**Small ducted quadcopter for inspection indoors**

**Who needs it and why**
- Inspectors of tanks, shafts and ceiling voids need pictures without sending a person in.
- The pilot stands outside, often out of sight of the craft.

**What it must do**
- Carry a low-light camera and its lamps, 15 g together.
- Hover for 4.5 minutes on one battery.
- Lift at least 1.7 times its own weight.
- Hold position in the dark without satellite signals.
- Touch walls with the rotors running: no blade may show from the side.
- Show the pilot which end is the tail.

**Size and mass**
- At most 205 mm wide, 220 mm long and 70 mm high.
- Must pass up and down through a round opening of 250 mm.
- At most 330 g ready to fly.

**Knocks and landings**
- 50 N from a hand or a wall on the top, belly, rim or a motor mount.
- 100 N head-on at the nose.
- Landing at 1 m/s, and 20 N sideways on a foot when it drifts.

**Must work with**
- The battery packs that customers already charge: three cells, 11.1 V, 850 mAh, 18 x 22 x 88 mm, 70 g, XT30 power plug and four-way JST XH balance plug.
- A USB Type-C cable for set-up.

**Use and service**
- Dry, dusty, unlit interiors.
- Battery change by hand, without tools.
- Electronics can be reached without cutting the body open.

**Volume and cost**
- 500 a year.
- Factory cost below €600, with tooling written off over three years.
- Processes and suppliers are open.

**Design reasoning**

**What the brief turns into**

I set a mass budget of 260 g, but the pieces add up to about 298 g, so I size the flight for 298 g. Each rotor then lifts 0.298 x 9.81 / 4 = 0.73 N in hover. The pack holds 11.1 x 0.85 = 9.4 Wh. At an estimated 115 W, 4.5 minutes take 8.6 Wh, which leaves little reserve.

Knocks size the structure more than flight does: 50 N on a motor mount is nearly seventy times its hover thrust. A hard landing also throws the 70 g pack downward. I allow 150 N for that.

**How large the rotors can be**

At the limit of 205 mm width, 78 mm bores would fit, with axes 110 mm apart across and 103 mm along. About 40% more disc area would cut the ideal hover power by some 15%. But the corners would sweep a circle of about 246 mm, 2 mm a side from the edge of the 250 mm opening.

I take 65 mm propellers in 66 mm bores, on axes 100 mm apart across and 93 mm along. The corners sweep 220 mm, which leaves 15 mm a side. The tip gap is at least 0.5 mm as drawn. The rim is 16.5 mm high, and the blades run wholly inside that height.

**A spine, with the arms above the ducts**

Boards and leads go in a spine between the ducts, 36.3 mm high amidships. The motors could stand on struts under the propellers, but those would lie in the fast outflow. I hang them from arms above the inlets, where the air is still gathering.

The arms run square to the spine, not diagonally. Each then faces its opposite number, and two straight bulkheads per pair carry the bending across. Diagonal arms would bring four moments into the middle, where the hatch opening is.

**Where the battery goes**

Inside the hull, the pack would push the spine up to about 51 mm, and each change would open the craft. Instead it sits 7 mm deep in a well in the belly and hangs 15 mm below it. A snap-on cradle holds it. The legs put the belly 23.7 mm above the floor, and the cradle's yoke clears the floor by 5.9 mm.

**Skins chosen for cost**

Carbon laminate would be lighter and stiffer, but it costs hours of handwork for every body. At 500 a year over three years, a mould is spread over 1,500 craft. Shell, belly, hatch, both end panels and cradle are therefore injection-moulded in PA6-GF30.

The shell's skin is 0.85 mm thick and its duct walls thin from 1.1 mm at the throat to 0.8 mm at the foot. Moulding asks for draft: 0.6 degrees on most faces. The ducts part at their throat, 12 mm up. Two slides form the end windows, and the core leaves the arms' channels open below. The belly laps inside the shell and is bonded to it along the rim and round every duct, which closes the section.

**Arms that hold a fast rotor**

The rotors hover near 28,500 rpm, or 475 turns a second. Aluminium is at least seven times as stiff as filled polyamide, so each arm gets a metal spar. It is one piece with the cap that carries the motor: a die-casting in aluminium A380, four alike per craft. Milling 2,000 of these hollow shapes a year would work against the cost aim.

The spar is 14.7 mm wide, with walls from 1 mm. It is 5.2 mm deep near the motor and about 10 mm at the duct wall. With 50 N on the motor's axis, its weakest section lies 22 mm inboard: 50 x 22 = 1,100 N mm on a section modulus of about 14.9 mm³ gives 74 MPa, even if the plastic carries nothing. At the cap's outer edge, 8.3 mm further out, the same push gives 102 MPa. A380 yields at about 160 MPa.

I estimate the arms' lowest natural frequency at 620 Hz. That is clear of hover, but a climb near full throttle passes through it. This stays open: the spar must be deepened to bring it above 750 Hz, or 45,000 rpm.

**Motors and power**

The motors are bought 1304 outrunners, 5400 rpm/V, with the propeller straight on the bell. They give 1.77 mN m per ampere. Hover takes an estimated 4.2 A, so 7.4 mN m against 9 rated.

Mean speed is capped at 39,000 rpm. Thrust grows with speed squared: (39,000 / 28,500)² = 1.87 times the weight. Torque then is 13.9 mN m, under the 18 peak, for seconds only. Power grows with the cube, to about 295 W or 27 A at 11.1 V, inside the 30 A of the XT30 plug. A pack sagging below 9.8 V would exceed that, so the controller must cap the current too. Two 2 x 5 x 2.5 mm ball bearings carry each rotor; the one beside the bell takes its thrust, 1.8 N at the 45,000 rpm that one motor reaches alone for a moment.

**Holding the battery and landing**

Two hooks, 18.5 mm long to the barb, spring into slots in the belly. Each bends 0.8 mm to pass its ledge: 1.5 x 1.45 x 0.8 / 18.5² = 0.5% strain. Ledge and barb are undercut by 15 degrees, so a load draws them together. Four cheeks on the belly stop the cradle moving sideways.

The legs are hollow cones with 0.8 mm walls. A sideways 20 N at the ground gives 20 x 23.7 = 474 N mm at the root, or about 10 MPa.

**Boards, sensors and leads**

A speed controller and a flight controller stack on four studs 30.5 mm apart, the upper one on silicone grommets. Their signal and motor sockets look up into the hatch opening. The battery's socket looks down through the belly.

The phase wires run in the spar's trough, under a laser-cut acetal cover. Each motor's plug, 11.5 x 5.2 mm, passes a window of three overlapping 6.4 mm holes in the duct wall.

The nose carries the camera between two white lamps. The tail carries two blue and two red LEDs and the USB socket. An optical-flow and range module looks down through the belly, with its own infrared lamp. The radios' aerials stand in the side legs.

The skin is too thin for threads, so the panel and hatch screws go into tapped aluminium plates bonded behind it.

**Assembly and service**

1. The belly gets its inserts, studs, radios, pads and board stack while it lies open.
2. Each motor is screwed to its cap on the bench. The cap is then bonded and screwed into the shell, with a jig centring the bell in the duct.
3. Shell and belly are bonded, and the motors are plugged in through the hatch opening.
4. The end panels are plugged in outside their windows and screwed on. Hatch, propellers and battery follow.

Four screws free the hatch. The speed controller's outline is clipped so that it lifts out between the ducts. The caps are bonded, so a broken one is a workshop repair.

**Check against the brief**

- Payload of 15 g: met; the camera and lamps fitted weigh about 9 g, and the full 15 g would add 2% to the craft's mass.
- Hover for 4.5 minutes: to be tested; the estimate leaves 9% in the pack. Keeping the usual 20% would end the flight at 3.9 minutes; to keep it for the full time, the craft must come down to about 270 g and hover on 100 W.
- Lift of 1.7 times the weight: to be tested; calculated at 1.87.
- Position in the dark: to be tested. The reach of the infrared lamp is not calculated.
- No blade visible from the side: met; the blades run 4 to 10 mm up inside the 16.5 mm rim. Whether a wall's push closes the tip gap has to be calculated before release.
- Tail marking: met, by the blue and red LEDs.
- Size: met, at 183 x 197.5 x 60 mm of 205 x 220 x 70.
- Opening of 250 mm: met, with a 220 mm circle.
- Mass of 330 g: to be tested; the estimate of 298 g is 15% over my own budget.
- Knocks of 50 N and 100 N: to be tested; the spar is calculated, but its bond, the skins and the hood must still be.
- Landing at 1 m/s: to be tested. The belly's ledges are the weak spot, at an estimated 70 MPa of the roughly 100 that damp PA6-GF30 bears.
- Drifting landing, 20 N: to be tested; the leg itself sees 10 MPa, and the ribs at its root need their own sum.
- Battery and USB interfaces: met; the well leaves the pack 1 mm a side, and the sockets are XT30 and USB Type-C.
- Dry, dusty interiors: to be tested. Motors and hull are open to cooling air, so dust gets in. The boards need a protective coating, which isn't specified yet.
- Battery change without tools: met; pull two plugs, then pinch the hooks, one of which lies behind the power plug.
- Access to the electronics: met for the board stack, through the hatch, and for the end boards and camera, behind their panels; to be tested for the radios and the flow module on the belly's floor.
- Cost below €600: not shown; quotes for tools and parts are still to be asked for. Moulded skins, die-cast caps, four identical arms and bought motors serve it.

design.py (build123d, millimetres) builds the pieces and their assembly, and ends with product, the parts list, where each made piece names the folder of its shop programs. Its other words: bodies: what moves as one, the first standing still; joins: how the copies of a body hold; joints: a tree, each at 0 in the pose drawn; cables: drawn only; order: each copy with the way it comes from, and how far; show: about six seconds of the product at work; yearly: how many are made in a year; spec: the ratings, loads, sizes and flows of such a product; drives: what moves each axis; tools: tool points with their payload; balances: it walks, flies, swims or balances. Part 1 of 2:

FILE: design.py
"""Ducted inspection quadcopter, 183 x 197.5 x 60. X to the right, Y to the nose; heights count from the underside of the rim."""

import functools
import math

from build123d import *


WIDTH, LENGTH, HEIGHT = 183, 197.5, 60
DRAFT = 0.6
SLOPE = math.tan(math.radians(DRAFT))
UP, DOWN = (Align.CENTER, Align.CENTER, Align.MIN), (Align.CENTER, Align.CENTER, Align.MAX)
SIDES = (-1, 1)
M2, M2_CLEAR, M2_SINK, M2_HEAD = 2, 2.2, 3.8, 3.8  # heads to ISO 14581 and ISO 4762

# Rim and ducts
ROTOR_X, ROTOR_Y = 50, 46.5
ROTORS = [(-ROTOR_X, ROTOR_Y), (ROTOR_X, ROTOR_Y), (ROTOR_X, -ROTOR_Y), (-ROTOR_X, -ROTOR_Y)]
HALF_W = WIDTH / 2
RIM_R = HALF_W - ROTOR_X
HALF_L = ROTOR_Y + RIM_R
RIM_H, RIM_EDGE, CORNER_R = 16.5, 1, 1.5
NOTCH_X, NOTCH_Y = 69.5, 8.8  # floor of the side notch; its cheeks run at 45 degrees
BORE_R, THROAT, LIP_R = 33, 12, 4
WALL, DUCT_WALL = 0.85, 1.1
DUCT_SLOPE = math.tan(math.radians(0.65))  # the outlet's flare, and the draft behind the duct wall
SEAM = 3.6  # where the shell stands on the belly

# Spine: a flat top between two flanks, with shoulders that swell amidships
SPINE_MID, SPINE_END = 36.3, 32.2
SHOULDER, SHOULDER_SWELL, FOOT, FOOT_SWELL, SWELL_L, SPINE_BLEND = 11.5, 13.7, 37.2, -1.2, 72, 9

# Arms and motor caps
ARM_W, ARM_LOW, ARM_TOP, ARM_END, ARM_ROOT_R = 16.6, 20, 26.2, 39.5, 4
ARM_FOOT = 0.6  # the duct wall leans in by this much under each arm
CHANNEL_R = BORE_R - ARM_FOOT - 0.15  # the duct wall inside an arm
WIRE_HOLE, WIRE_PITCH, WIRE_TILT, WIRE_Z = 6.4, 3.1, 25, 22.6  # three holes in a row make the window that a motor's plug passes
BULKHEAD_Y, BULKHEAD_T, BULKHEAD_LOW = 7, 1, 18  # two across each waist, in line with the sides of the arms
CAP_H, CAP_BACK, CAP_EDGE, CAP_NICK, CAP_NICK_X = ARM_TOP - ARM_LOW, ROTOR_X - ARM_END, 0.8, 1.6, 8.7
CAP_SEAT, CAP_SINK, CAP_SINK_D = 2.2, 4.2, 4  # motor seat and screw seats above the cap's underside
CAP_POCKET, CAP_RELIEF, CAP_WALL, CAP_FILLET, CORE_DRAFT = 13.1, 4.8, 1, 0.5, 4  # the pocket centres the motor
CORE_SLOPE = math.tan(math.radians(CORE_DRAFT))
GLUE, SEAM_GLUE, LEAD_IN = 0.12, 0.2, 0.3  # play of a cap's and of the belly's bond, and the chamfer at each mouth and spigot
TONGUE_W, TONGUE_H, TONGUE_KNEE, TONGUE_R, TROUGH_END = ARM_W - 2 * (WALL + GLUE), CAP_H - WALL - GLUE, 19, 20, 6  # lengths from the motor's axis
PILOT_X, PILOT_D, PILOT_Z, PILOT_PLAY, SEAT_RIB_Y = 15, 5, 1.6, 0.05, 3  # the boss in each arm that places its cap
COVER, COVER_T, COVER_X, COVER_TOP = (18, 12.4), 0.8, 18, 0.6

# Hatch
HATCH_X, HATCH_Y, HATCH_R, HATCH_CORNER, HATCH_GAP = 35, 38.5, 37.6, 3.2, 0.2
HATCH_T, SKIRT_EXTRA = 1, 0.7
OPENING_X, LEDGE = 26, 3.2
GATE_AT, GATE_HOLE = 26.2, 5  # where the gates of shell and belly are drilled off
HATCH_SCREW_X, HATCH_PITCH = 32.6, 14

# End panels; their heights run along the end wall
PANEL_W, PANEL_T, PANEL_LOW, PANEL_SIDE, PANEL_TOP, PANEL_CROWN, PANEL_ARCH = 51, 1.7, 5.4, 21.8, 31.1, 11.5, 17
PANEL_SCREW_X, PANEL_SCREW_Z, PANEL_PITCH = 23, 14.1, 12.2
WINDOW_W, WINDOW_H, WINDOW_Z, WINDOW_R = 41, 20, 16.6, 4
PLATE_W, PLATE_T, PLATE_PLAY, PLATE_LIP, STOP_Y = 5.2, 3, 0.05, 1.2, 3.5  # nut plates and their seats
PIN_X, PIN_Z, PIN_D, PIN_HOLE, PIN_L = 8, 28.8, 1.8, 2, 1.8  # two pins place each panel
LED_X, LED_Z, LED_SCREW_X, LED_SLOT = (-10.1, -3.7, 3.7, 10.1), 21.3, 17, (28.4, 6)
LED_SIZE, LED_H, LED_LENS = 5, 1.6, 4
LED_BOARD = (39.6, 7.4)
USB_Z, USB_SCREW_X, USB_SCREW, USB_SINK, USB_SLOT = 10.8, 10, 2.5, 5, (13, 4.8)
USB_MOUTH, USB_DEEP, USB_NICK = (8.4, 2.6), 6.2, (3.6, 0.6)  # USB Type-C
USB_H, USB_SUNK, USB_BOSS, USB_BOARD, USB_BOARD_UP, USB_LEAD_UP = 7.5, 0.3, 5.2, (27, 12.4), 2.3, 3.5
USB_STAND = USB_H + USB_SUNK - PANEL_T
SMALL_BOARD_T, SMALL_BOARD_R = 1, 2.8

# Nose
CAMERA, CAMERA_L, CAMERA_SCREW, CAMERA_THREAD, LENS_D, GLASS_D = 19, 10, 4, 3.5, 14, 11
POD_W, POD_H, POD_WALL, POD_R, POD_PLAY, HOOD_W, GLASS_SUNK = 21.4, 10.4, 1.1, 3, 0.2, 18.8, 2
CAMERA_AT = POD_H - POD_WALL
LAMP_X, LAMP_PITCH, LAMP_BOARD, LAMP_SIZE, LAMP_HOLE, LAMP_LEAD_UP = 15.2, 13, (9.2, 18.4), 3.45, 5.4, 0.45
NOSE = LENGTH - 2 * (HALF_L - (LED_Z - SEAM) * SLOPE) - PANEL_T - M2 - 0.1  # from the front wall to the lip of the hood
GLASS_AT = NOSE - GLASS_SUNK

# Belly
FLOOR, CHINE, LAP, LAP_T, COLLAR_H = 0.8, 2.8, 6.2, 0.8, 3
RIB, RIB_X, LEG_RIB_H, TAB_W = 0.9, (-44, 28, 39.5), 5.8, 9
LEG_X, LEG_AHEAD, LEG_Y, LEG_ROOT, LEG_TIP, PAD_D, PAD_H = 61.5, 7, 55, 5, 4.2, 8, 2.2  # the side legs stand a little ahead, as the centre of mass does
LIFT = HEIGHT - SPINE_MID  # from the floor to the underside of the rim
LEG_L = LIFT - PAD_H
FENCE_H, FENCE_PLAY = 1.2, 0.2
FLOW, FLOW_Y, FLOW_WINDOW, FLOW_LAMP_D = (25, 10, 3), -70, (18, 7), 2.5
VTX, VTX_X, VTX_PITCH, VTX_FIN, VTX_GROOVES, VTX_WINDOW = (24, 24, 4.5), -28.5, 20, 1.5, 5, (12, 14)
RECEIVER, RECEIVER_X, AERIAL_D, AERIAL_L, AERIAL_GRIP = (10, 18, 3), (RIB_X[1] + RIB_X[2]) / 2, 3, 18, 8
BALANCE, BALANCE_Y, BALANCE_IN = (12.3, 4.1, 7.7), 68, 6.3  # JST XH, 4 ways

# Battery and its cradle
PACK_W, PACK_LOW, PACK_R = 18, -15, 3
PACK_H, PACK_L, PACK_PLAY, FOAM, FOAM_SQUEEZED = 22, 88, 1, 4, 2.7
WELL_TOP = PACK_LOW + PACK_H + FOAM_SQUEEZED
WELL_X, WELL_Y = (side / 2 + PACK_PLAY + WELL_TOP * SLOPE for side in (PACK_W, PACK_L))  # at its mouth
FOAM_SIZE, SIDE_PAD, SIDE_FOAM, SIDE_PAD_Y, SIDE_PAD_Z = (12, 80), (12, 6), 1.5, 32, 3.6
POCKET = [side + 2 * (play + BALANCE_IN * SLOPE) for side, play in zip(BALANCE, (FENCE_PLAY, PACK_PLAY))]  # the mouth of the balance plug's pocket
CRADLE_L, CRADLE_T, CRADLE_PLAY = 47, 1.8, 0.15
CHEEK_Y, CHEEK_ROOT, CHEEK_TIP, CHEEK_T, CHEEK_H = 22.6, 5.4, 1.8, 1.4, 17
CRADLE_X = WELL_X + CHEEK_H * SLOPE - CRADLE_PLAY
HOOK_W, HOOK_X, HOOK_ROOT, HOOK_T, HOOK_PLAY, YOKE_T = 12, 13.6, 1.45, 1.2, 0.1, 2.8
BARB, BARB_H, CATCH_Z, CATCH_W, UNDERCUT, FLARE = 0.9, 2.4, 3.5, 2, 15, 15  # the catch hooks under by one angle and leads in by the other
UNDERCUT_SLOPE = math.tan(math.radians(UNDERCUT))
HANGER_X, HANGER_T = 16.2, 1  # the foot of the gusset at each end of a catch

# Board stack
STACK_PITCH, STACK_Z, STACK_SEAT, BOSS_D, INSERT_D, INSERT_L = 30.5, 12.7, 5.6, 6, 3, 3
BOARD, BOARD_R, ESC_T, FC_T, FC_HOLE = 40, 4.7, 1.6, 1.2, 4
ESC_SIDE, ESC_END, ESC_R = (24, 10), (13.8, 26.8), 1.5  # two corners of the speed controller, which passes the hatch opening
ESC_CORNERS = [(i * x, j * y) for i, j in ((1, 1), (-1, 1), (-1, -1), (1, -1)) for x, y in (ESC_SIDE, ESC_END)[::i * j]]
SPACER_D, SPACER_H, GROMMET_D, GROMMET_H, SLEEVE_D, SLEEVE_H = 5, 4, 5.4, 6, 3, 5.4  # the sleeve takes the nut's force and sets the grommet's squeeze
SLEEVE_Z = STACK_Z + ESC_T + SPACER_H
FC_Z = SLEEVE_Z + (SLEEVE_H - FC_T) / 2
STACK = [(i * STACK_PITCH / 2, j * STACK_PITCH / 2) for i in SIDES for j in SIDES]
XT30, XT30_PINS, XT30_H, XT30_IN, XT30_OUT, XT30_X = (10.2, 5.2), 5, 10.5, 5, 12, 20.3
MR30, MR30_PINS, MR30_H, MR30_IN, MR30_OUT, MR30_X, MR30_Y, POWER_PIN = (11.5, 5.2), 3.5, 8, 5, 6.5, 6.6, 23.5, 1.8
SOCKET_D, SOCKET_H, PLUG_IN, PLUG_OUT, PLUG_GRIP = 4.25, 2.9, 3, 2, 0.04  # JST SH
BULK_D, BULK_L, BULK_PINS, BULK_AT = 6.3, 11, 2.5, (18.2, 9.2)  # the capacitor that hangs under the speed controller

# The pins of each lead, from pin 1 on, at both of its ends. All leads of four ways have supply and ground on the same pins.
PINS = {"harness": ("FEED", "FEED", "GND", "GND", "M1", "M2", "M3", "M4", "CURRENT"), "USB": ("VBUS", "DM", "GND", "DP", "GND"),
        "left lamp": ("+5V", "LAMPS"), "right lamp": ("+5V", "LAMPS"), "camera": ("+5V", "GND", "PICTURE", "CAMERA"), "LEDs": ("+5V", "GND", None, "LED_DATA"),
        "flow": ("+5V", "GND", "FLOW_RX", "FLOW_TX"), "video": ("+5V", "GND", "VIDEO", "VTX"), "receiver": ("+5V", "GND", "RC_RX", "RC_TX")}
# Upright sockets on the stack: toward which edge (0 front, 90 left, 180 rear, 270 right), how far along it, and how far out
PORTS = {"harness": (90, 4, 16.5), "USB": (180, 0, 15), "left lamp": (0, -8.35, 15), "right lamp": (0, 8.35, 15), "camera": (0, 0, 15), "LEDs": (180, 8.5, 15),
         "flow": (180, -8.5, 15), "video": (90, -7, 16.5), "receiver": (270, 0, 16.5)}
DRIVE_PORT = (90, 4, 21.8)

# Motor 1304, 5400 rpm/V; lengths from the mounting face toward the propeller
BELL_D, BELL_FROM, BELL_TO, PROP_SEAT, MOTOR_PCD = 17, 3.3, 11.3, 12, 9
BASE_D, BASE_T, TUBE_D, TUBE_L, STATOR_D, STATOR_FROM, STATOR_H, COIL_OVER, TEETH, POLES = 13, 2.3, 6, 8.6, 13, 4.3, 4, 1.3, 9, 12
SHAFT_D, STUD_D, STUD_L, BEARING_D, BEARING_H, BELL_WALL, MAGNET, PROP_SCREW_X = 2, 1.5, 4, 5, 2.5, 0.6, (1.1, 2.7, 4.8), 2.5
TOOTH_W, COIL_W, PROP_THREAD, CLIP_D, CLIP_BORE, CLIP_T = 1.1, 2.5, 2.2, 3.4, 1.5, 0.4
MOTOR_SCREWS = [(MOTOR_PCD / 2 * math.cos(a), MOTOR_PCD / 2 * math.sin(a)) for a in map(math.radians, range(45, 360, 90))]
MOTOR_Z = ARM_LOW + CAP_SEAT

# Propeller, 65 across, three blades
PROP_R, PROP_PITCH, HUB_D, HUB_H, HUB_GRIP, BLADES = 32.5, 44, 9.6, 6.4, 4, 3
BLADE = [(3, 6.2, 1.1, 0), (8, 8.2, 1.1, 0.2), (13, 10.6, 1, 0.6), (19, 11.4, 0.9, 0.6), (25, 10, 0.7, 0.2), (29.5, 7.6, 0.6, -0.5), (PROP_R - 0.4, 4.6, 0.45, -1.2)]  # radius, chord, thickness, lead
SPIN = (-1, 1, -1, 1)  # anticlockwise from above is positive
BLADE_ANGLE = (40, 74, 0, 13)


# ---------------------------------------------------------------- the skin

def blend(a, b, over):
    """The greater of a and b, with the corner between them rounded."""
    return max(a, b) + max(over - abs(a - b), 0) ** 3 / (6 * over**2)


def swell(distance, length):
    """Fades smoothly from 1 to 0 over the length."""
    return math.cos(math.pi / 2 * min(abs(distance) / length, 1)) ** 2


def height(x, y):
    """The upper surface: the spine's top, its flank, and the deck, which rises to the arm over each duct."""
    x, y = abs(x), abs(y)
    top = SPINE_MID - (SPINE_MID - SPINE_END) * (y / HALF_L) ** 2
    shoulder, foot = SHOULDER + SHOULDER_SWELL * swell(y, SWELL_L), FOOT + FOOT_SWELL * swell(y, SWELL_L)
    steep = (top - RIM_H) / (foot - shoulder)
    off_arm = max(math.hypot(max(x - ARM_END, 0), y - ROTOR_Y) - ARM_W / 2 - 2, 0)
    deck = RIM_H + (ARM_TOP - RIM_H) * swell(off_arm, 14)
    return blend(-blend(-top, -RIM_H - steep * (foot - x), SPINE_BLEND * steep), deck, SPINE_BLEND * steep)


def normal(x, y, step=1.5):
    return Vector(height(x - step, y) - height(x + step, y), height(x, y - step) - height(x, y + step), 2 * step).normalized()


@functools.cache
def spine(depth=0, skirt=0):
    """The front right quarter of all that lies this deep under the upper surface, and by skirt deeper on the flank: a loft through sections."""
    across = [3 * k - 7.5 for k in range(21)] + [57, 62, 68, 76, 86, 100]
    spans, sections = len(across) - 3, []
    for y in range(-8, 93, 4):
        points = [(x, y, height(x, y) - (depth + skirt * swell(min(abs(x) - 29, 0), 9)) / normal(x, y).Z) for x in across]
        with BuildLine() as section:
            BSpline(points, [0] * 3 + list(range(spans + 1)) + [spans] * 3, 3)
            Polyline(points[-1], (across[-1], y, -10), (across[0], y, -10), points[0])
        sections.append(section.wire())
    return Solid.make_loft(sections)


def whole(quarter):
    """A front right quarter, trimmed to the two middle planes and mirrored about them."""
    part = quarter & Solid.make_box(WIDTH, LENGTH, 4 * HEIGHT, Plane.XY.offset(-2 * HEIGHT))
    for plane in (Plane.XZ, Plane.YZ):
        part = part.solid().fuse(part.mirror(plane), glue=True)
    return part


def plan(inset=0, corner=CORNER_R):
    """The outline of the rim, with a notch in each side."""
    cheek, shift = HALF_W - NOTCH_X + 5, inset * math.tan(math.radians(22.5))
    with BuildSketch() as outline:
        RectangleRounded(2 * (HALF_W - inset), 2 * (HALF_L - inset), RIM_R - inset)
        x, y = NOTCH_X - inset, NOTCH_Y + shift
        with PolarLocations(0, 2):
            Polygon((x + cheek, -y - cheek), (x + cheek, y + cheek), (x, y), (x, -y), align=None, mode=Mode.SUBTRACT)
        if corner:
            fillet([v for v in outline.vertices() if abs(v.Y) < ROTOR_Y - 5], corner)
    return outline.sketch


def between_ducts(x, y, radius, corner):
    """The outline amidships that keeps the radius from all four rotors."""
    with BuildSketch() as outline:
        Rectangle(2 * x, 2 * y)
        with Locations(*ROTORS):
            Circle(radius, mode=Mode.SUBTRACT)
        fillet(outline.vertices(), corner)
    return outline.sketch


def hatch_prism(grow, depth):
    """A quarter of the hatch's outline, grown all round, from this deep under the surface upward."""
    prism = extrude(Pos(0, 0, THROAT) * between_ducts(HATCH_X + grow, HATCH_Y + grow, HATCH_R - grow, HATCH_CORNER + grow), SPINE_MID)
    return (prism & Solid.make_box(HALF_W, HALF_L, HEIGHT, Plane((-2, -2, 0)))) - spine(depth, SKIRT_EXTRA)


def sculpted_face(part):
    return max(part.faces().filter_by(GeomType.BSPLINE), key=lambda face: face.bounding_box(optimal=False).diagonal)


DUCTS = [Pos(x, y) * Rot(Z=0 if x > 0 else 180) for x, y in ROTORS]  # the arm comes from -X
DUCT = DUCTS[1]
REAR = Pos(0, -HALF_L, SEAM) * Rot(X=90 - DRAFT) * Pos(0, -SEAM)  # on the end wall: X across, Y up, Z outward
FRONT = Rot(Z=180) * REAR
SKIRT = Plane((HATCH_SCREW_X, 0, height(HATCH_SCREW_X, HATCH_PITCH / 2) - 0.1), (0, 1, 0), normal(HATCH_SCREW_X, 0)).location
SKIRTS = [SKIRT, Rot(Z=180) * SKIRT]  # on the hatch between its screws: X along the body, Z outward
SKIRT_SEAT = HATCH_T + SKIRT_EXTRA + WALL + 0.3
GATES = [Vector(x, y).normalized() * GATE_AT for x, y in ROTORS]
PANEL_SCREWS = [(i * PANEL_SCREW_X, PANEL_SCREW_Z + j * PANEL_PITCH / 2) for i in SIDES for j in SIDES]
PANEL_PINS = [(side * PIN_X, PIN_Z) for side in SIDES]
WIRE_HOLES = [Pos(-CHANNEL_R, k * WIRE_PITCH, WIRE_Z) * Rot(Y=90 + WIRE_TILT) for k in (*SIDES, 0)]  # from a duct's axis; Z points down and out through the duct


@functools.cache
def skin():
    """A quarter of the shell's outside, as one solid; the arm still reaches down as a fin."""
    with BuildSketch() as inlet:
        Circle(BORE_R - THROAT * SLOPE)
        with Locations((-CAP_BACK - BORE_R / 2, 0)):
            SlotCenterToCenter(BORE_R + 1, ARM_W + 2 * ARM_LOW * SLOPE, mode=Mode.SUBTRACT)
        fillet([v for v in inlet.vertices() if v.X < -BORE_R / 2], ARM_ROOT_R)
    intake = extrude(inlet.sketch, 45, taper=-DRAFT)
    arm_end = extrude(Pos(0, 0, SEAM - 1) * Rectangle(2 * (CAP_BACK - (ARM_LOW - SEAM + 1) * SLOPE), 2 * ARM_W), 30, taper=-DRAFT)
    recess = hatch_prism(HATCH_GAP, HATCH_T)
    with BuildPart() as body:
        extrude(Pos(0, 0, SEAM) * plan(), 45, taper=DRAFT)
        add(spine(), mode=Mode.INTERSECT)
        fillet([edge for edge in sculpted_face(body).edges() if min(edge.center().X, edge.center().Y) > -7], RIM_EDGE)
        add(DUCT * intake, mode=Mode.SUBTRACT)
        fillet(sculpted_face(body).inner_wires()[0].edges(), LIP_R)
        add([DUCT * arm_end, recess], mode=Mode.SUBTRACT)
    return body.part


def diffuser():
    """The duct below its throat, and the air under the arm."""
    knee = THROAT - 0.5
    r = BORE_R + ARM_FOOT * (THROAT - knee) / (ARM_LOW - THROAT)
    with BuildPart() as air:
        with BuildSketch(Plane.XZ):
            Polygon((0, -1), (r + (knee + 1) * DUCT_SLOPE, -1), (r, knee), (BORE_R - ARM_FOOT, ARM_LOW), (0, ARM_LOW), align=None)
        revolve()
    return DUCT * air.part


def duct_back():
    """The hidden face of the duct wall."""
    return DUCT * Pos(0, 0, -2) * Cone(BORE_R + DUCT_WALL - (THROAT + 2) * DUCT_SLOPE, BORE_R + DUCT_WALL + (48 - THROAT) * DUCT_SLOPE, 50, align=UP)


def bulkheads():
    """Two walls across a waist, which carry the bending of one arm over to the other."""
    with BuildPart() as walls:
        with BuildSketch(Plane.XY.offset(BULKHEAD_LOW)):
            with Locations((0, ROTOR_Y)), GridLocations(0, 2 * BULKHEAD_Y, 1, 2):
                Rectangle(ROTOR_X, BULKHEAD_T)
        extrude(amount=SPINE_MID - BULKHEAD_LOW, taper=-DRAFT)
    return walls.part


def panel_plate_seat():
    """Behind an end wall: a nut plate slides up along a rib and under a lip, until an arch centres it."""
    r, deep, rib = PLATE_W / 2 + PLATE_PLAY, PLATE_T + PLATE_PLAY, RIB + 0.2
    lip, back = r - PLATE_LIP, -deep - rib
    top_screw = Plane((FRONT * Pos(-PANEL_SCREW_X, PANEL_SCREW_Z + PANEL_PITCH / 2, -WALL)).position)
    with BuildPart() as seat:
        with BuildSketch(top_screw):
            Polygon((r, WALL / 2), (r, -deep), (lip, -deep), (lip, back), (r + rib, back), (r + rib, WALL / 2), align=None)
        extrude(amount=-PANEL_PITCH, taper=DRAFT)
        with BuildSketch(top_screw):
            Polygon((-1, WALL / 2), (-1, back), (r + rib, back), (r + rib, WALL / 2), align=None)
        extrude(amount=2 * PLATE_W, taper=-DRAFT)
        with Locations(top_screw.location * Rot(X=90)):
            Cylinder(r, 2 * deep, mode=Mode.SUBTRACT)
            Cylinder(lip, 4 * deep, mode=Mode.SUBTRACT)
    return seat.part


def hatch_plate_seat():
    """Under a flank: a flat for the nut plate, with ribs that stop it uphill and at its ends."""
    low, high = [(SKIRT * Pos(0, k * (PLATE_W / 2 + 0.3), -SKIRT_SEAT)).position for k in SIDES]
    end = (HATCH_PITCH + PLATE_W) / 2 + PLATE_PLAY
    with BuildPart() as seat:
        with BuildSketch(Plane.XY.offset(RIM_H)):
            with Locations(*[(low.X - 0.5, y) for y in (STOP_Y, end + RIB / 2 + 0.1)]):
                Rectangle(PLATE_W - 0.8, RIB, align=(Align.MAX, Align.CENTER))
        extrude(amount=SPINE_MID - RIM_H, taper=-DRAFT)
        with Locations(SKIRT * Pos(0, 0, 0.8 - SKIRT_SEAT - PLATE_T)):
            Box(4 * end, 4 * end, end, align=DOWN, mode=Mode.SUBTRACT)
        with Locations(SKIRT * Pos(0, PLATE_W / 2 + PLATE_PLAY, -SKIRT_SEAT)):
            Box(2 * end, 2 * end, end, align=(Align.CENTER, Align.MAX, Align.MAX), mode=Mode.SUBTRACT)
        with BuildSketch(Plane.XZ):
            Polygon((high.X, high.Z), (low.X, low.Z), (low.X, SPINE_MID), (high.X, SPINE_MID), align=None)
        extrude(amount=end + RIB / 2, both=True)
    return seat.part


@functools.cache
def hollow():
    """A quarter of the room inside the shell, under the hatch's ledge and round the bulkheads and the seats of the nut plates."""
    duct, inner_parts = duct_back(), [hatch_prism(HATCH_GAP + WALL, HATCH_T + WALL), hatch_plate_seat(), panel_plate_seat(), bulkheads()]
    with BuildPart() as room:
        extrude(Pos(0, 0, -1) * plan(WALL - (SEAM + 1) * SLOPE), 45, taper=DRAFT)
        add(spine(WALL), mode=Mode.INTERSECT)
        add(duct, mode=Mode.SUBTRACT)
        fillet(sculpted_face(room).inner_wires()[0].edges(), LIP_R - WALL)
        for part in inner_parts:
            add(part, mode=Mode.SUBTRACT)
    return room.part


def tongue(wall, draft, start):
    """A cap's tongue, which deepens toward the duct wall, or with a wall the trough under it."""
    top, r, end = TONGUE_H - wall, TONGUE_R + wall, BORE_R + 1
    knee, root = (-TONGUE_KNEE, top), (-end, top + r - math.sqrt(r**2 - (end - TONGUE_KNEE) ** 2))
    with BuildPart() as beam:
        with BuildSketch(Plane.XZ):
            with BuildLine():
                Polyline(root, (-end, 0), (-start, 0), (-start, top), knee)
                TangentArc(knee, root, tangent=(-1, 0))
            make_face()
        extrude(amount=ARM_W, both=True)
        with BuildSketch():
            with Locations((-start, 0)):
                Rectangle(end, TONGUE_W - 2 * wall, align=(Align.MAX, Align.CENTER))
        extrude(amount=2 * CAP_H, taper=draft, mode=Mode.INTERSECT)
        fillet([edge for edge in beam.edges() if edge.center().Z > top - 0.1 and 1 - end < edge.center().X < -start - 1 and abs(edge.center().Y) > 1], LIP_R - WALL - wall)
    return beam.part


def arm_seats():
    """What places a cap in its arm: a boss with an insert near the mouth, and two ribs over the tongue's root."""
    beam = tongue(0, DRAFT, TROUGH_END)
    with BuildPart() as seats:
        with Locations((-PILOT_X, 0, PILOT_Z)):
            Cone(PILOT_D / 2, PILOT_D / 2 + CAP_H * CORE_SLOPE, CAP_H, align=UP)
            chamfer(seats.edges().sort_by(Axis.Z)[0], LEAD_IN / 2)
            Cylinder(INSERT_D / 2, INSERT_L, align=UP, mode=Mode.SUBTRACT)
            Cylinder(M2_CLEAR / 2, CAP_H, align=UP, mode=Mode.SUBTRACT)
            Cone(INSERT_D / 2 + LEAD_IN / 2, INSERT_D / 2 - LEAD_IN / 2, LEAD_IN, align=UP, mode=Mode.SUBTRACT)
    with BuildPart() as ribs:
        with Locations((2.5 - BORE_R, 0, CAP_H)), GridLocations(0, 2 * SEAT_RIB_Y, 1, 2):
            Box(5, RIB, 2 * CAP_H, align=UP)
        add(beam, mode=Mode.SUBTRACT)
    return DUCT * Pos(0, 0, ARM_LOW) * (seats.part + ribs.part)


@functools.cache
def channel():
    """The room inside an arm, open below and at its end."""
    rise, seats = 20, arm_seats()
    with BuildPart() as room:
        with BuildSketch(Plane((ARM_END / 2 + 7, ROTOR_Y, ARM_LOW - 1))):
            Rectangle(ARM_END - 12, ARM_W - 2 * WALL + 2 * SLOPE)
        extrude(amount=rise, taper=DRAFT)
        add(spine(WALL), mode=Mode.INTERSECT)
        fillet(sculpted_face(room).edges().sort_by(SortBy.LENGTH)[-2:], LIP_R - WALL)
        with Locations(DUCT * Pos(0, 0, ARM_LOW - 2)):
            Cone(CHANNEL_R + 2 * DUCT_SLOPE, CHANNEL_R + (2 - rise) * DUCT_SLOPE, rise, align=UP, mode=Mode.INTERSECT)
        add(seats, mode=Mode.SUBTRACT)
    return room.part


def opening():
    """The way in under the hatch."""
    return extrude(Pos(0, 0, ARM_LOW + 4) * between_ducts(OPENING_X + 0.2, HATCH_Y - LEDGE + 0.5, HATCH_R + LEDGE - 0.5, 2.5), 14, taper=3)


def window(length):
    """The opening in an end wall, behind its panel."""
    return extrude(Pos(0, WINDOW_Z, -WALL) * RectangleRounded(WINDOW_W, WINDOW_H, WINDOW_R), length, taper=-DRAFT)


def duct_skirt():
    """The duct wall below the seam."""
    return (duct_back() & Box(2 * WIDTH, 2 * LENGTH, SEAM, align=UP)) - diffuser()


def make_shell():
    """Spine, rim, ducts and arms in one piece."""
    body, skirt, voids = skin(), duct_skirt(), [diffuser(), opening(), hollow(), channel(), FRONT * window(2 * WALL)]
    with BuildPart() as quarter:
        add(body)
        for void in voids:
            add(void, mode=Mode.SUBTRACT)
        add(skirt)
        with Locations(*[FRONT * Pos(x, z) for x, z in PANEL_SCREWS], SKIRT * Pos(HATCH_PITCH / 2, 0, -2)):
            Cylinder(M2_CLEAR / 2, 4, mode=Mode.SUBTRACT)
        with Locations(*[FRONT * Pos(x, z) for x, z in PANEL_PINS]):
            Cylinder(PIN_HOLE / 2, 4 * WALL, mode=Mode.SUBTRACT)
        with Locations(*[DUCT * place for place in WIRE_HOLES]):
            Cylinder(WIRE_HOLE / 2, 2 * WIRE_HOLE, mode=Mode.SUBTRACT)
        with Locations(Pos(GATES[1]) * Pos(0, 0, SPINE_MID)):
            Cylinder(GATE_HOLE / 2, 6, align=DOWN, mode=Mode.SUBTRACT)
    return whole(quarter.part)


def hatch_blank():
    """A quarter of the hatch, before it is drilled."""
    return hatch_prism(0, HATCH_T) & spine()


def make_hatch():
    """A flush saddle over the boards."""
    blank = hatch_blank()
    with BuildPart() as quarter:
        add(blank)
        with Locations(SKIRT * Pos(HATCH_PITCH / 2, 0, 1)):
            CounterSinkHole(M2_CLEAR / 2, M2_SINK / 2 + 1, 4, 90)
    return whole(quarter.part)


# ---------------------------------------------------------------- belly, caps, panels and cradle

def belly_leg(wall=0):
    """A landing leg, or with a wall the hollow in it."""
    return Pos(0, 0, wall - LEG_L) * Cone(LEG_TIP - wall, LEG_ROOT - wall, LEG_L + 0.3, align=UP)


def leg_room():
    """The hollow in a leg. Three ribs stiffen its tip, and in the side legs hold an aerial upright."""
    cone = belly_leg(FLOOR)
    with BuildPart() as room:
        add(cone)
        with Locations((0, 0, FLOOR + 0.3)):
            Cone(LEG_ROOT - FLOOR, LEG_ROOT - FLOOR + 0.1, LEG_RIB_H, align=UP)
        with BuildSketch(Plane.XY.offset(FLOOR - LEG_L)):
            with PolarLocations(AERIAL_D / 2 + GLUE / 2, 3):
                Rectangle(LEG_ROOT, RIB + 0.1, align=(Align.MIN, Align.CENTER))
        extrude(amount=AERIAL_GRIP, taper=DRAFT, mode=Mode.SUBTRACT)
    return room.part


def battery_well(wall=0):
    """The well that locates the battery, or with a wall its outside."""
    with BuildPart() as well:
        with BuildSketch():
            RectangleRounded(2 * (WELL_X + wall), 2 * (WELL_Y + wall), 1.5 + wall)
        extrude(amount=WELL_TOP + wall, taper=DRAFT)
        fillet(well.edges().group_by(Axis.Z)[-1], 0.6 + wall)
    return well.part


def cheek():
    """A fin beside the battery, which keeps the cradle from being pushed sideways, and the gusset that backs it inside."""
    tip, gusset = WELL_X + CHEEK_H * SLOPE, RIB_X[1] - WELL_X - FLOOR / 2
    with BuildPart() as fin:
        with BuildSketch(Plane.XZ) as side:
            Polygon((WELL_X, 0), (tip, -CHEEK_H), (tip + CHEEK_TIP, -CHEEK_H), (WELL_X + CHEEK_ROOT, 0), align=None)
            fillet(side.vertices().group_by(Axis.Y)[0], CHEEK_TIP / 3)
        extrude(amount=CHEEK_T, both=True)
        with BuildSketch(Plane.XY.offset(-CHEEK_H)):
            Rectangle(4 * WELL_X, CHEEK_T)
        extrude(amount=CHEEK_H, taper=-DRAFT, mode=Mode.INTERSECT)
    with BuildPart() as rib:
        with BuildSketch():
            with Locations((WELL_X + FLOOR / 2, 0)):
                Rectangle(gusset, RIB + 0.1, align=(Align.MIN, Align.CENTER))
        extrude(amount=WELL_TOP - FLOOR, taper=DRAFT)
        split(bisect_by=Plane((RIB_X[1], 0, COLLAR_H - 1), z_dir=(1, 0, 2.2)), keep=Keep.BOTTOM)
    return fin.part, rib.part


def catch():
    """The ledge that a hook of the cradle catches on, hung from the well's wall by a gusset at each end, and the slot beside it, which flares downward."""
    edge, end, wall = HOOK_X + HOOK_PLAY, HOOK_W / 2 + LEAD_IN, WELL_X + FLOOR / 2
    ledge = Polygon((edge, FLOOR / 2), (edge + CATCH_W, FLOOR / 2), (edge + CATCH_W, CATCH_Z - CATCH_W * UNDERCUT_SLOPE), (edge, CATCH_Z), align=None)
    with BuildPart() as hangers:
        with BuildSketch(Plane.XZ):
            Polygon((wall, FLOOR / 2), (HANGER_X, FLOOR / 2), (wall, WELL_TOP - FLOOR), align=None)
        extrude(amount=HOOK_W, both=True)
        with BuildSketch():
            with GridLocations(0, 2 * (end - CATCH_Z * SLOPE) + HANGER_T, 1, 2):
                Rectangle(4 * HOOK_X, HANGER_T)
        extrude(amount=WELL_TOP, taper=DRAFT, mode=Mode.INTERSECT)
    with BuildPart() as slot:
        with BuildSketch(Plane.XZ):
            Polygon((wall, 0), (edge + CATCH_Z * math.tan(math.radians(FLARE)), 0), (edge, CATCH_Z), (wall, CATCH_Z), align=None)
        extrude(amount=HOOK_W, both=True)
        with BuildSketch():
            Rectangle(4 * HOOK_X, 2 * (end + CATCH_Z * SLOPE))
        extrude(amount=WELL_TOP, taper=DRAFT, mode=Mode.INTERSECT)
    return extrude(Plane.XZ * ledge, end + LEAD_IN, both=True) + hangers.part, slot.part


def belly_openings():
    """The air inlet under the video transmitter and its screw holes, the flow sensor's window, and the way in for the battery's plug."""
    with BuildSketch() as openings:
        with Locations((VTX_X, 0)):
            RectangleRounded(*VTX_WINDOW, 1.5)
        with Locations(*[(VTX_X + x, y) for x, y in VTX_SCREWS]):
            Circle(M2_CLEAR / 2)
        with Locations((0, FLOW_Y)):
            RectangleRounded(*FLOW_WINDOW, 1.5)
        with Locations((XT30_X, 0)):
            RectangleRounded(XT30[1] + 1.2, XT30[0] + 1.2, 1)
    return openings.sketch


def belly_fences():
    """Low walls that place the flow sensor and the video transmitter; they leave the transmitter's grooves open."""
    with BuildSketch() as fences:
        for place, (width, length, _) in (((0, FLOW_Y), FLOW), ((VTX_X, 0), VTX)):
            with Locations(place):
                RectangleRounded(width + 2 * (FENCE_PLAY + FLOOR), length + 2 * (FENCE_PLAY + FLOOR), 1)
                Rectangle(width + 2 * FENCE_PLAY, length + 2 * FENCE_PLAY, mode=Mode.SUBTRACT)
        with Locations((VTX_X, 0)):
            Rectangle(2 * VTX[0], VTX_PITCH - 2, mode=Mode.SUBTRACT)
    return fences.sketch


def belly_ribs():
    """Low ribs from duct to duct; round each leg a ring, with taller ribs to the ducts and to the side wall or the well."""
    with BuildPart() as ribs:
        with BuildSketch():
            with Locations(*[(x, 0) for x in RIB_X]):
                Rectangle(RIB, ROTOR_Y)
        extrude(amount=COLLAR_H, taper=DRAFT)
        with BuildSketch():
            with Locations(*LEGS):
                Circle(LEG_ROOT + 0.1)
            with PolarLocations(LEG_X, 2):
                Rectangle(RIB, ROTOR_Y)
            with Locations((0, LEG_AHEAD)), PolarLocations(LEG_X, 2):
                Rectangle(NOTCH_X - LEG_X, RIB, align=(Align.MIN, Align.CENTER))
            with PolarLocations(LEG_Y, 2, 90):
                Rectangle(RIB, ROTOR_X)
                Rectangle(LEG_Y - WELL_Y - FLOOR / 2, RIB, align=(Align.MAX, Align.CENTER))
        extrude(amount=LEG_RIB_H, taper=DRAFT)
    return ribs.part


LEGS = [(-LEG_X, LEG_AHEAD), (LEG_X, LEG_AHEAD), (0, -LEG_Y), (0, LEG_Y)]
VTX_SCREWS = [(side * VTX_PITCH / 2, -side * VTX_PITCH / 2) for side in SIDES]
COLLAR_R = BORE_R + DUCT_WALL - THROAT * DUCT_SLOPE + SEAM_GLUE


def collar(height):
    """A ring that is bonded round a duct: its outside, and its bore with the lead-in."""
    with BuildPart() as bore:
        Cone(COLLAR_R, COLLAR_R + LAP * DUCT_SLOPE, LAP, align=UP)
        with Locations((0, 0, height)):
            Cone(COLLAR_R - LEAD_IN, COLLAR_R + LEAD_IN, 2 * LEAD_IN, align=DOWN)
            Cone(COLLAR_R + LEAD_IN, COLLAR_R + 1.5 * LEAD_IN, COLLAR_H, align=UP)
    return Cone(COLLAR_R + LAP_T + 2 * height * DUCT_SLOPE, COLLAR_R + LAP_T + height * DUCT_SLOPE, height, align=UP), bore.part


def collar_tabs():
    """Where a leg's rib meets a collar, the collar rises to the rib's height and hands the landing's force to the duct."""
    ring, bore = collar(LEG_RIB_H)
    with BuildPart() as tabs:
        with BuildSketch(Plane.XY.offset(FLOOR)):
            with PolarLocations(LEG_X, 2):
                Rectangle(TAB_W, ROTOR_Y)
            with PolarLocations(LEG_Y, 2, 90):
                Rectangle(TAB_W, ROTOR_X)
        extrude(amount=LEG_RIB_H, taper=5 * DRAFT)
    return [tabs.part & (duct * (ring - bore)) for duct in DUCTS]


def belly_moulding():
    """The lower skin, lapped inside the shell, with the battery well and its cheeks, four legs and the posts of the board stack."""
    lap = WALL + SEAM_GLUE
    below = extrude(Pos(0, 0, SEAM) * plan(0, 0), -SEAM, taper=DRAFT)
    lip = extrude(Pos(0, 0, SEAM) * plan(lap, 0), LAP - SEAM, taper=DRAFT)
    lip = chamfer(lip.edges().group_by(Axis.Z)[-1], LEAD_IN)
    room = extrude(Pos(0, 0, FLOOR) * plan(lap + LAP_T + LAP * SLOPE, 0), LAP, taper=-DRAFT)
    room = chamfer(room.edges().group_by(Axis.Z)[0], CHINE - lap - LAP_T + 0.2) - belly_ribs()
    leg, leg_hollow, well, well_room = belly_leg(), leg_room(), battery_well(FLOOR), battery_well()
    (fin, gusset), (ledge, slot), fences, openings = cheek(), catch(), belly_fences(), belly_openings()
    (ring, bore), tabs = collar(COLLAR_H), collar_tabs()
    cheeks = [Rot(Z=angle) * Pos(0, side * CHEEK_Y) for angle in (0, 180) for side in SIDES]
    with BuildPart() as belly:
        add(below)
        chamfer(belly.edges().group_by(Axis.Z)[0], CHINE)
        add(lip)
        add(room, mode=Mode.SUBTRACT)
        with Locations(*[(0, side * HALF_L, PANEL_LOW - 0.5) for side in SIDES]):
            Box(PANEL_W + 2, 6, LAP, align=UP, mode=Mode.SUBTRACT)  # the lip stays under the nut plates
        extrude(Pos(0, 0, FLOOR) * fences, FENCE_H)
        with Locations(*cheeks):
            add(gusset)
        with Locations(*DUCTS):
            add(ring)
            add(bore, mode=Mode.SUBTRACT)
        add(tabs)
        with PolarLocations(0, 2):
            add(ledge)
            add(slot, mode=Mode.SUBTRACT)
        add(well)
        add(well_room, mode=Mode.SUBTRACT)
        chamfer(belly.edges(Select.LAST).group_by(Axis.Z)[0], LEAD_IN)
        with Locations(*cheeks):
            add(fin)
        with Locations(*LEGS):
            add(leg)
            add(leg_hollow, mode=Mode.SUBTRACT)
        with BuildSketch():
            with Locations(*STACK):
                Circle(BOSS_D / 2 + STACK_Z * SLOPE)
        extrude(amount=STACK_Z, taper=DRAFT)
        with Locations(*STACK):
            Cone(M2_HEAD / 2 + LEAD_IN, M2_HEAD / 2 + LEAD_IN - STACK_SEAT * SLOPE, STACK_SEAT, align=UP, mode=Mode.SUBTRACT)
            Cylinder(M2_CLEAR / 2, STACK_Z, align=UP, mode=Mode.SUBTRACT)
        with Locations(*[(x, y, STACK_Z) for x, y in STACK]):
            Cylinder(INSERT_D / 2, INSERT_L, align=DOWN, mode=Mode.SUBTRACT)
            Cone(INSERT_D / 2 - LEAD_IN, INSERT_D / 2 + LEAD_IN, 2 * LEAD_IN, align=DOWN, mode=Mode.SUBTRACT)
        with BuildSketch():  # a pocket in which the battery's balance plug is parked between two pads
            with Locations((0, BALANCE_Y)):
                RectangleRounded(POCKET[0] + 2 * RIB, POCKET[1] + 2 * RIB, 1)
        extrude(amount=BALANCE_IN + FLOOR, taper=DRAFT)
        with BuildSketch():
            with Locations((0, BALANCE_Y)):
                Rectangle(*POCKET)
        extrude(amount=BALANCE_IN, taper=DRAFT, mode=Mode.SUBTRACT)
        chamfer(belly.edges(Select.LAST).group_by(Axis.Z)[0], LEAD_IN)
        extrude(openings, FLOOR, mode=Mode.SUBTRACT)
    return belly.part


def make_belly():
    """The belly, with its sprue drilled out of the well's roof."""
    moulding = belly_moulding()
    with BuildPart() as belly:
        add(moulding)
        with Locations((0, 0, WELL_TOP)):
            Cylinder(GATE_HOLE / 2, 4 * FLOOR, mode=Mode.SUBTRACT)
    return belly.part


def cap_hollow():
    """The pocket for the motor's base, the relief over its clip, and the trough for its wires, which pass the cup of the arm's boss."""
    trough, cup = tongue(CAP_WALL, CORE_DRAFT, TROUGH_END), PILOT_D / 2 + PILOT_PLAY + CAP_WALL
    with BuildPart() as room:
        add(trough)
        fillet(room.faces().sort_by(Axis.X)[-1].edges().sort_by(Axis.Z)[1:], CAP_FILLET)
        with Locations((-PILOT_X, 0, COVER_TOP)):
            Cone(cup, cup + CAP_H * CORE_SLOPE, CAP_H, align=UP, mode=Mode.SUBTRACT)
        Cone(CAP_POCKET / 2 + CAP_SEAT * CORE_SLOPE, CAP_POCKET / 2, CAP_SEAT, align=UP)
        Cone(CAP_POCKET / 2 + LEAD_IN, CAP_POCKET / 2 - LEAD_IN, 2 * LEAD_IN, align=UP)
        with BuildSketch():
            with Locations((-TROUGH_END, 0)):
                Rectangle(TROUGH_END, MOTOR_PCD)
        extrude(amount=CAP_SEAT, taper=CORE_DRAFT)
        with Locations((0, 0, CAP_SEAT)):
            Cone(CAP_RELIEF / 2, CAP_RELIEF / 2 - 0.2, 1.4, align=UP)
        fillet(room.edges(Select.LAST).sort_by(Axis.Z)[-1], CAP_FILLET)
    return room.part


def cap_casting():
    """The round nose of an arm, which carries the motor. Its tongue is the arm's spar: it is bonded in up to the duct wall, and screwed to the arm's boss."""
    room, beam, socket = cap_hollow(), tongue(0, DRAFT, CAP_BACK - 1), PILOT_D / 2 + PILOT_PLAY
    with BuildPart() as cap:
        with BuildSketch():
            with Locations((-CAP_BACK, 0)):
                SlotCenterToCenter(2 * CAP_BACK, ARM_W)
        extrude(amount=CAP_H, taper=DRAFT)
        fillet(cap.edges().group_by(Axis.Z)[-1], LIP_R)
        fillet(cap.edges().group_by(Axis.Z)[0], CAP_EDGE)
        with Locations((-CAP_NICK_X, 0)), GridLocations(0, ARM_W, 1, 2):
            Box(CAP_NICK, CAP_NICK + 0.2, CAP_EDGE, align=UP, mode=Mode.SUBTRACT)
        split(bisect_by=Plane((-CAP_BACK + GLUE / 2, 0, 0), z_dir=(1, 0, -SLOPE)))
        add(beam)
        Cone(CHANNEL_R - GLUE, CHANNEL_R - GLUE - 2 * CAP_H * DUCT_SLOPE, 2 * CAP_H, align=UP, mode=Mode.INTERSECT)
        add(room, mode=Mode.SUBTRACT)
        with Locations((-PILOT_X, 0, PILOT_Z)):
            Cone(socket, socket + CAP_H * CORE_SLOPE, CAP_H, align=UP, mode=Mode.SUBTRACT)
        with Locations(*[(x, y, CAP_SINK) for x, y in MOTOR_SCREWS]):
            Cone(CAP_SINK_D / 2, CAP_SINK_D / 2 + CAP_H * CORE_SLOPE, CAP_H, align=UP, mode=Mode.SUBTRACT)
    return cap.part


def make_motor_cap():
    """The cap, drilled for the motor's screws and for its own."""
    casting = cap_casting()
    with BuildPart() as cap:
        add(casting)
        with Locations(*MOTOR_SCREWS, (-PILOT_X, 0)):
            Cylinder(M2_CLEAR / 2, CAP_H, align=UP, mode=Mode.SUBTRACT)
    return cap.part


def panel_blank():
    """The arched plate of both ends, with its four countersinks and the two pins that place it."""
    with BuildPart() as plate:
        with BuildSketch() as outline:
            half = [(PANEL_W / 2, PANEL_LOW), (PANEL_W / 2, PANEL_SIDE), (PANEL_CROWN, PANEL_TOP)]
            Polygon(*half, *[(-x, z) for x, z in half[::-1]], align=None)
            fillet(outline.vertices().group_by(Axis.Y)[-1], PANEL_ARCH)
            fillet([v for v in outline.vertices() if abs(v.X) > PANEL_SCREW_X], 1.2)
        extrude(amount=PANEL_T)
        fillet(plate.edges().group_by(Axis.Z)[-1], 0.5)
        with Locations(*[(x, z, PANEL_T) for x, z in PANEL_SCREWS]):
            CounterSinkHole(M2_CLEAR / 2, M2_SINK / 2, PANEL_T, 90)
        with Locations(*PANEL_PINS):
            Cylinder(PIN_D / 2, PIN_L, align=DOWN)
        chamfer(plate.edges().group_by(Axis.Z)[0], LEAD_IN)
    return plate.part


def make_rear_panel():
    plate = panel_blank()
    with BuildPart() as panel:
        add(plate)
        with Locations(*[(side * USB_SCREW_X, USB_Z) for side in SIDES]):
            Cone(USB_BOSS / 2 - 0.1, USB_BOSS / 2, USB_STAND, align=DOWN)
        with Locations(*[(side * USB_SCREW_X, USB_Z, PANEL_T) for side in SIDES]):
            CounterSinkHole(USB_SCREW / 2 + 0.15, USB_SINK / 2, PANEL_T + USB_STAND, 90)
        with BuildSketch():
            with Locations((0, LED_Z)):
                RectangleRounded(*LED_SLOT, 1)
                with GridLocations(2 * LED_SCREW_X, 0, 2, 1):
                    Circle(M2_CLEAR / 2)
            with Locations((0, USB_Z)):
                RectangleRounded(*USB_SLOT, 1.2)
        extrude(amount=PANEL_T, mode=Mode.SUBTRACT)
    return panel.part


def pod_hollow():
    """The room for the camera, which stops against the wall behind the hood."""
    depth = POD_H - POD_WALL
    side = CAMERA + POD_PLAY + 2 * depth * SLOPE
    return extrude(Pos(0, WINDOW_Z) * RectangleRounded(side, side, POD_R - POD_WALL), depth, taper=DRAFT)


def nose_moulding():
    """The front plate, with the camera's pod between two lamp holes. The pod runs on past the lens as a hood, which takes a bump."""
    plate, room = panel_blank(), pod_hollow()
    with BuildPart() as panel:
        add(plate)
        with BuildSketch():
            with Locations((0, WINDOW_Z)):
                RectangleRounded(POD_W, POD_W, POD_R)
        extrude(amount=NOSE, taper=DRAFT)
        with BuildSketch(Plane.XY.offset(POD_H)):
            with Locations((0, WINDOW_Z)):
                RectangleRounded(HOOD_W, HOOD_W, POD_R - (POD_W - HOOD_W) / 2)
        extrude(amount=NOSE - POD_H, taper=-DRAFT, mode=Mode.SUBTRACT)
        fillet(panel.edges().group_by(Axis.Z)[-1], LEAD_IN)
        add(room, mode=Mode.SUBTRACT)
        chamfer(panel.edges(Select.LAST).group_by(Axis.Z)[0], LEAD_IN)
        with Locations((0, WINDOW_Z, POD_H)):
            Hole(LENS_D / 2 + 0.2, POD_WALL)
        with Locations(*[(side * LAMP_X, WINDOW_Z) for side in SIDES]):
            Cone(LAMP_HOLE / 2, LAMP_HOLE / 2 + 0.6, PANEL_T, align=UP, mode=Mode.SUBTRACT)
            with GridLocations(0, LAMP_PITCH, 1, 2):
                Cylinder(M2_CLEAR / 2, PANEL_T, align=UP, mode=Mode.SUBTRACT)
    return panel.part


def make_nose_panel():
    """The nose panel, drilled for the camera's side screws."""
    moulding = nose_moulding()
    with BuildPart() as panel:
        add(moulding)
        with Locations(Pos(0, WINDOW_Z, CAMERA_AT - CAMERA_SCREW) * Rot(Y=90)):
            Cylinder(M2_CLEAR / 2, POD_W + 2, mode=Mode.SUBTRACT)
    return panel.part


HOOK_FOOT, BARB_Z = HOOK_X - (CATCH_Z - PACK_LOW) * SLOPE, CATCH_Z + HOOK_PLAY * UNDERCUT_SLOPE
HOOK_OUTSIDE = [(HOOK_FOOT, PACK_LOW), (HOOK_X, BARB_Z), (HOOK_X + BARB, BARB_Z - BARB * UNDERCUT_SLOPE)]


def make_battery_cradle():
    """A plate under the battery, between the belly's cheeks. Two upright hooks on a stiff yoke spring into slots of the belly, where a load draws them tighter; pinch them to take it off."""
    low, top, inside = PACK_LOW - YOKE_T, BARB_Z + BARB_H, HOOK_FOOT - HOOK_ROOT
    with BuildPart() as yoke:
        with BuildSketch(Plane.XZ) as side:
            Polygon((0, low), (HOOK_FOOT, low), *HOOK_OUTSIDE, (HOOK_X - 0.4, top), (HOOK_X - HOOK_T, top), (inside, PACK_LOW), (0, PACK_LOW), align=None)
            fillet(side.vertices().sort_by_distance((HOOK_FOOT, low))[0], YOKE_T - 0.8)
            fillet(side.vertices().sort_by_distance((inside, PACK_LOW))[0], 0.8)
            mirror(about=Plane.YZ)
        extrude(amount=HOOK_W, both=True)
        with BuildSketch(Plane.YZ):
            tip = HOOK_W / 2 - (top - PACK_LOW) * SLOPE
            Polygon((-HOOK_W / 2, low), (HOOK_W / 2, low), (HOOK_W / 2, PACK_LOW), (tip, top), (-tip, top), (-HOOK_W / 2, PACK_LOW), align=None)
        extrude(amount=2 * HOOK_X, both=True, mode=Mode.INTERSECT)
    with BuildPart() as cradle:
        with BuildSketch(Plane.XY.offset(PACK_LOW)):
            RectangleRounded(2 * CRADLE_X, CRADLE_L, 1)
        extrude(amount=-CRADLE_T)
        add(yoke.part)
    return cradle.part

# ---------------------------------------------------------------- cut from sheet

def nut_plate(pitch):
    with BuildPart() as plate:
        with BuildSketch():
            SlotCenterToCenter(pitch, PLATE_W)
            with GridLocations(pitch, 0, 2, 1):
                Circle(M2 / 2, mode=Mode.SUBTRACT)
        extrude(amount=PLATE_T)
    return plate.part


def make_panel_nut_plate():
    return nut_plate(PANEL_PITCH)


def make_hatch_nut_plate():
    return nut_plate(HATCH_PITCH)


def make_arm_cover():
    """Closes a cap's trough from below, and keeps the motor's wires off the propeller."""
    with BuildPart() as cover:
        with BuildSketch():
            with Locations((PILOT_X - COVER_X, 0)):
                RectangleRounded(*COVER, 1.5)
            Circle(M2_CLEAR / 2, mode=Mode.SUBTRACT)
        extrude(amount=COVER_T)
    return cover.part


def foam_pad(size, thickness):
    with BuildPart() as pad:
        with BuildSketch():
            RectangleRounded(*size, 2)
        extrude(amount=thickness)
    return pad.part


def make_battery_pad():
    return foam_pad(FOAM_SIZE, FOAM)


def make_side_pad():
    return foam_pad(SIDE_PAD, SIDE_FOAM)


# ---------------------------------------------------------------- circuit boards, bare

def corners(width, length):
    return [(i * width / 2, j * length / 2) for i, j in ((1, 1), (-1, 1), (-1, -1), (1, -1))]


def bare_board(points, radius, thickness, holes, d):
    with BuildPart() as board:
        with BuildSketch() as outline:
            Polygon(*points, align=None)
            fillet(outline.vertices(), radius)
            with Locations(*holes):
                Circle(d / 2, mode=Mode.SUBTRACT)
        extrude(amount=thickness)
    return board.part


LED_HOLES = [(side * LED_SCREW_X, 0) for side in SIDES]
USB_HOLES = [(side * USB_SCREW_X, -USB_BOARD_UP) for side in SIDES]
LAMP_HOLES = [(0, side * LAMP_PITCH / 2) for side in SIDES]


def make_speed_controller():
    """Drilled for the pins of the motors' sockets and of the battery's."""
    blank = bare_board(ESC_CORNERS, ESC_R, ESC_T, STACK, M2_CLEAR)
    with BuildPart() as board:
        add(blank)
        with GridLocations(2 * MR30_X, 2 * MR30_Y, 2, 2), GridLocations(MR30_PINS, 0, 3, 1):
            Hole(POWER_PIN / 2)
        with Locations((XT30_X, 0)), GridLocations(0, XT30_PINS, 1, 2):
            Hole(POWER_PIN / 2)
    return board.part


def make_flight_controller():
    return bare_board(corners(BOARD, BOARD), BOARD_R, FC_T, STACK, FC_HOLE)


def make_led_board():
    return bare_board(corners(*LED_BOARD), SMALL_BOARD_R, SMALL_BOARD_T, LED_HOLES, M2_CLEAR)


def make_usb_board():
    return bare_board(corners(*USB_BOARD), SMALL_BOARD_R, SMALL_BOARD_T, USB_HOLES, USB_SCREW + 0.2)


def make_lamp_board():
    return bare_board(corners(*LAMP_BOARD), SMALL_BOARD_R, SMALL_BOARD_T, LAMP_HOLES, M2_CLEAR)


# ---------------------------------------------------------------- the motor, bought; Z runs from its mounting face to the propeller

def make_motor_base():
    with BuildPart() as base:
        with BuildSketch():
            Circle(BASE_D / 2)
            with PolarLocations(BASE_D / 2, 4):
                Circle(2.2, mode=Mode.SUBTRACT)
            with Locations(*MOTOR_SCREWS):
                Circle(M2 / 2, mode=Mode.SUBTRACT)
        extrude(amount=BASE_T)
        Cylinder(TUBE_D / 2, TUBE_L, align=UP)
        Cylinder(BEARING_D / 2 - 0.5, TUBE_L, align=UP, mode=Mode.SUBTRACT)
        with Locations((0, 0, 0), (0, 0, TUBE_L - BEARING_H)):
            Cylinder(BEARING_D / 2, BEARING_H, align=UP, mode=Mode.SUBTRACT)
    return base.part


def make_motor_stator():
    """The stack of laminations, with nine teeth."""
    with BuildPart() as stator:
        with BuildSketch(Plane.XY.offset(STATOR_FROM)):
            Circle(STATOR_D / 2)
            Circle(STATOR_D / 2 - 0.5, mode=Mode.SUBTRACT)
            with PolarLocations(STATOR_D / 2, TEETH, 180 / TEETH):
                Rectangle(2, 0.9, mode=Mode.SUBTRACT)
            with PolarLocations((TUBE_D + STATOR_D) / 4, TEETH):
                Rectangle((STATOR_D - TUBE_D) / 2 - 0.4, TOOTH_W)
            Circle(TUBE_D / 2 + 0.6)
            Circle(TUBE_D / 2, mode=Mode.SUBTRACT)
        extrude(amount=STATOR_H)
    return stator.part


def make_motor_winding():
    """A coil on each tooth, and the wires that link them."""
    inner, outer = TUBE_D / 2 + 0.7, STATOR_D / 2 - 0.75
    with BuildPart() as coil:
        with BuildSketch(Plane.YZ.offset(inner)):
            with Locations((0, STATOR_FROM + STATOR_H / 2)):
                SlotOverall(STATOR_H + 2 * COIL_OVER, COIL_W, rotation=90)
                Rectangle(TOOTH_W, STATOR_H, mode=Mode.SUBTRACT)
        extrude(amount=outer - inner)
    with BuildPart() as winding:
        with PolarLocations(0, TEETH):
            add(coil.part)
        with BuildSketch(Plane.XY.offset(STATOR_FROM - COIL_OVER + 0.3)):
            Circle(inner + 0.5)
            Circle(inner - 0.3, mode=Mode.SUBTRACT)
        extrude(amount=0.6)
    return winding.part


def make_motor_bearing():
    """Shielded ball bearing 2 x 5 x 2.5."""
    with BuildPart() as bearing:
        Cylinder(BEARING_D / 2, BEARING_H, align=UP)
        Cylinder(SHAFT_D / 2, BEARING_H, align=UP, mode=Mode.SUBTRACT)
    return bearing.part


def make_motor_bell():
    """The flux ring and its spoked end, with the propeller's seat."""
    r, end, hub = BELL_D / 2, BELL_TO - 0.8, PROP_SEAT - PROP_THREAD
    with BuildPart() as bell:
        with BuildSketch(Plane.XZ):
            Polygon((SHAFT_D / 2, TUBE_L + 0.1), (1.5, TUBE_L + 0.1), (1.5, hub), (4, hub), (4, end), (r - BELL_WALL, end), (r - BELL_WALL, BELL_FROM), (r, BELL_FROM),
                    (r, BELL_TO - 0.3), (r - 0.3, BELL_TO), (4.5, BELL_TO), (4.5, PROP_SEAT), (SHAFT_D / 2, PROP_SEAT), align=None)
        revolve()
        with BuildSketch(Plane.XY.offset(hub)):
            with PolarLocations(6.1, 6, 30):
                RectangleRounded(2.4, 3.8, 1)
            with GridLocations(2 * PROP_SCREW_X, 0, 2, 1):
                Circle(M2 / 2)
        extrude(amount=PROP_THREAD, mode=Mode.SUBTRACT)
    return bell.part


def make_motor_magnet():
    with BuildPart() as magnet:
        with BuildSketch(Plane.XY.offset(STATOR_FROM + (STATOR_H - MAGNET[2]) / 2)):
            Circle(BELL_D / 2 - BELL_WALL)
            Circle(BELL_D / 2 - BELL_WALL - MAGNET[0], mode=Mode.SUBTRACT)
            Rectangle(BELL_D, MAGNET[1], align=(Align.MIN, Align.CENTER), mode=Mode.INTERSECT)
        extrude(amount=MAGNET[2])
    return magnet.part


def make_motor_shaft():
    r, groove = SHAFT_D / 2, CLIP_BORE / 2
    with BuildPart() as shaft:
        with BuildSketch(Plane.XZ):
            Polygon((0, -1), (r, -1), (r, -0.1 - CLIP_T), (groove, -0.1 - CLIP_T), (groove, -0.1), (r - 0.02, -0.1), (r - 0.02, TUBE_L + 0.1), (r, TUBE_L + 0.1), (r, PROP_SEAT),
                    (STUD_D / 2, PROP_SEAT), (STUD_D / 2, PROP_SEAT + STUD_L - 0.2), (STUD_D / 2 - 0.2, PROP_SEAT + STUD_L), (0, PROP_SEAT + STUD_L), align=None)
        revolve()
    return shaft.part


def make_motor_clip():
    with BuildPart() as clip:
        with BuildSketch(Plane.XY.offset(-0.1)):
            Circle(CLIP_D / 2)
            Circle(CLIP_BORE / 2, mode=Mode.SUBTRACT)
            Rectangle(CLIP_D, 1.1, align=(Align.MIN, Align.CENTER), mode=Mode.SUBTRACT)
        extrude(amount=-CLIP_T)
    return clip.part


def propeller(hand):
    """Three twisted blades on a hub with two screw holes; hand is 1 if it turns anticlockwise from above. Its seat is at Z = 0, its hub below."""
    sections = []
    for radius, chord, thick, lead in BLADE:
        angle = math.atan2(PROP_PITCH, 2 * math.pi * max(radius, 8))
        at = lambda along, up: (radius, hand * (lead + along * math.cos(angle) - up * math.sin(angle)), along * math.sin(angle) + up * math.cos(angle) - HUB_H / 2 - 0.2)
        camber = chord / 20
        with BuildLine() as aerofoil:
            Spline(at(-chord / 2, 0.1), at(0, camber + thick / 2), at(chord / 3, camber / 2 + thick / 2), at(chord / 2, 0.1))
            Line(at(chord / 2, 0.1), at(chord / 2, -0.1))
            Spline(at(chord / 2, -0.1), at(chord / 3, camber / 2 - thick / 2), at(0, camber - thick / 2), at(-chord / 2, -0.1))
            Line(at(-chord / 2, -0.1), at(-chord / 2, 0.1))
        sections.append(aerofoil.wire())
    blade = Solid.make_loft(sections)
    with BuildPart() as prop:
        Cylinder(HUB_D / 2, HUB_H, align=DOWN)
        with PolarLocations(0, BLADES):
            add(blade)
        Cylinder(STUD_D / 2, HUB_H, align=DOWN, mode=Mode.SUBTRACT)
        with Locations(Pos(0, 0, -HUB_H) * Rot(X=180)), GridLocations(2 * PROP_SCREW_X, 0, 2, 1):
            CounterBoreHole(M2 / 2 + 0.05, M2_HEAD / 2 + 0.1, HUB_H - HUB_GRIP, HUB_H)
    return prop.part


def make_propeller_cw():
    return propeller(-1)


def make_propeller_ccw():
    return propeller(1)


# ---------------------------------------------------------------- other bought parts

def block(size, radius=0.5):
    with BuildPart() as part:
        with BuildSketch():
            RectangleRounded(size[0], size[1], radius)
        extrude(amount=size[2])
    return part.part


def sleeve(outside, bore, length):
    with BuildPart() as part:
        Cylinder(outside / 2, length, align=UP)
        Cylinder(bore / 2, length, align=UP, mode=Mode.SUBTRACT)
    return part.part
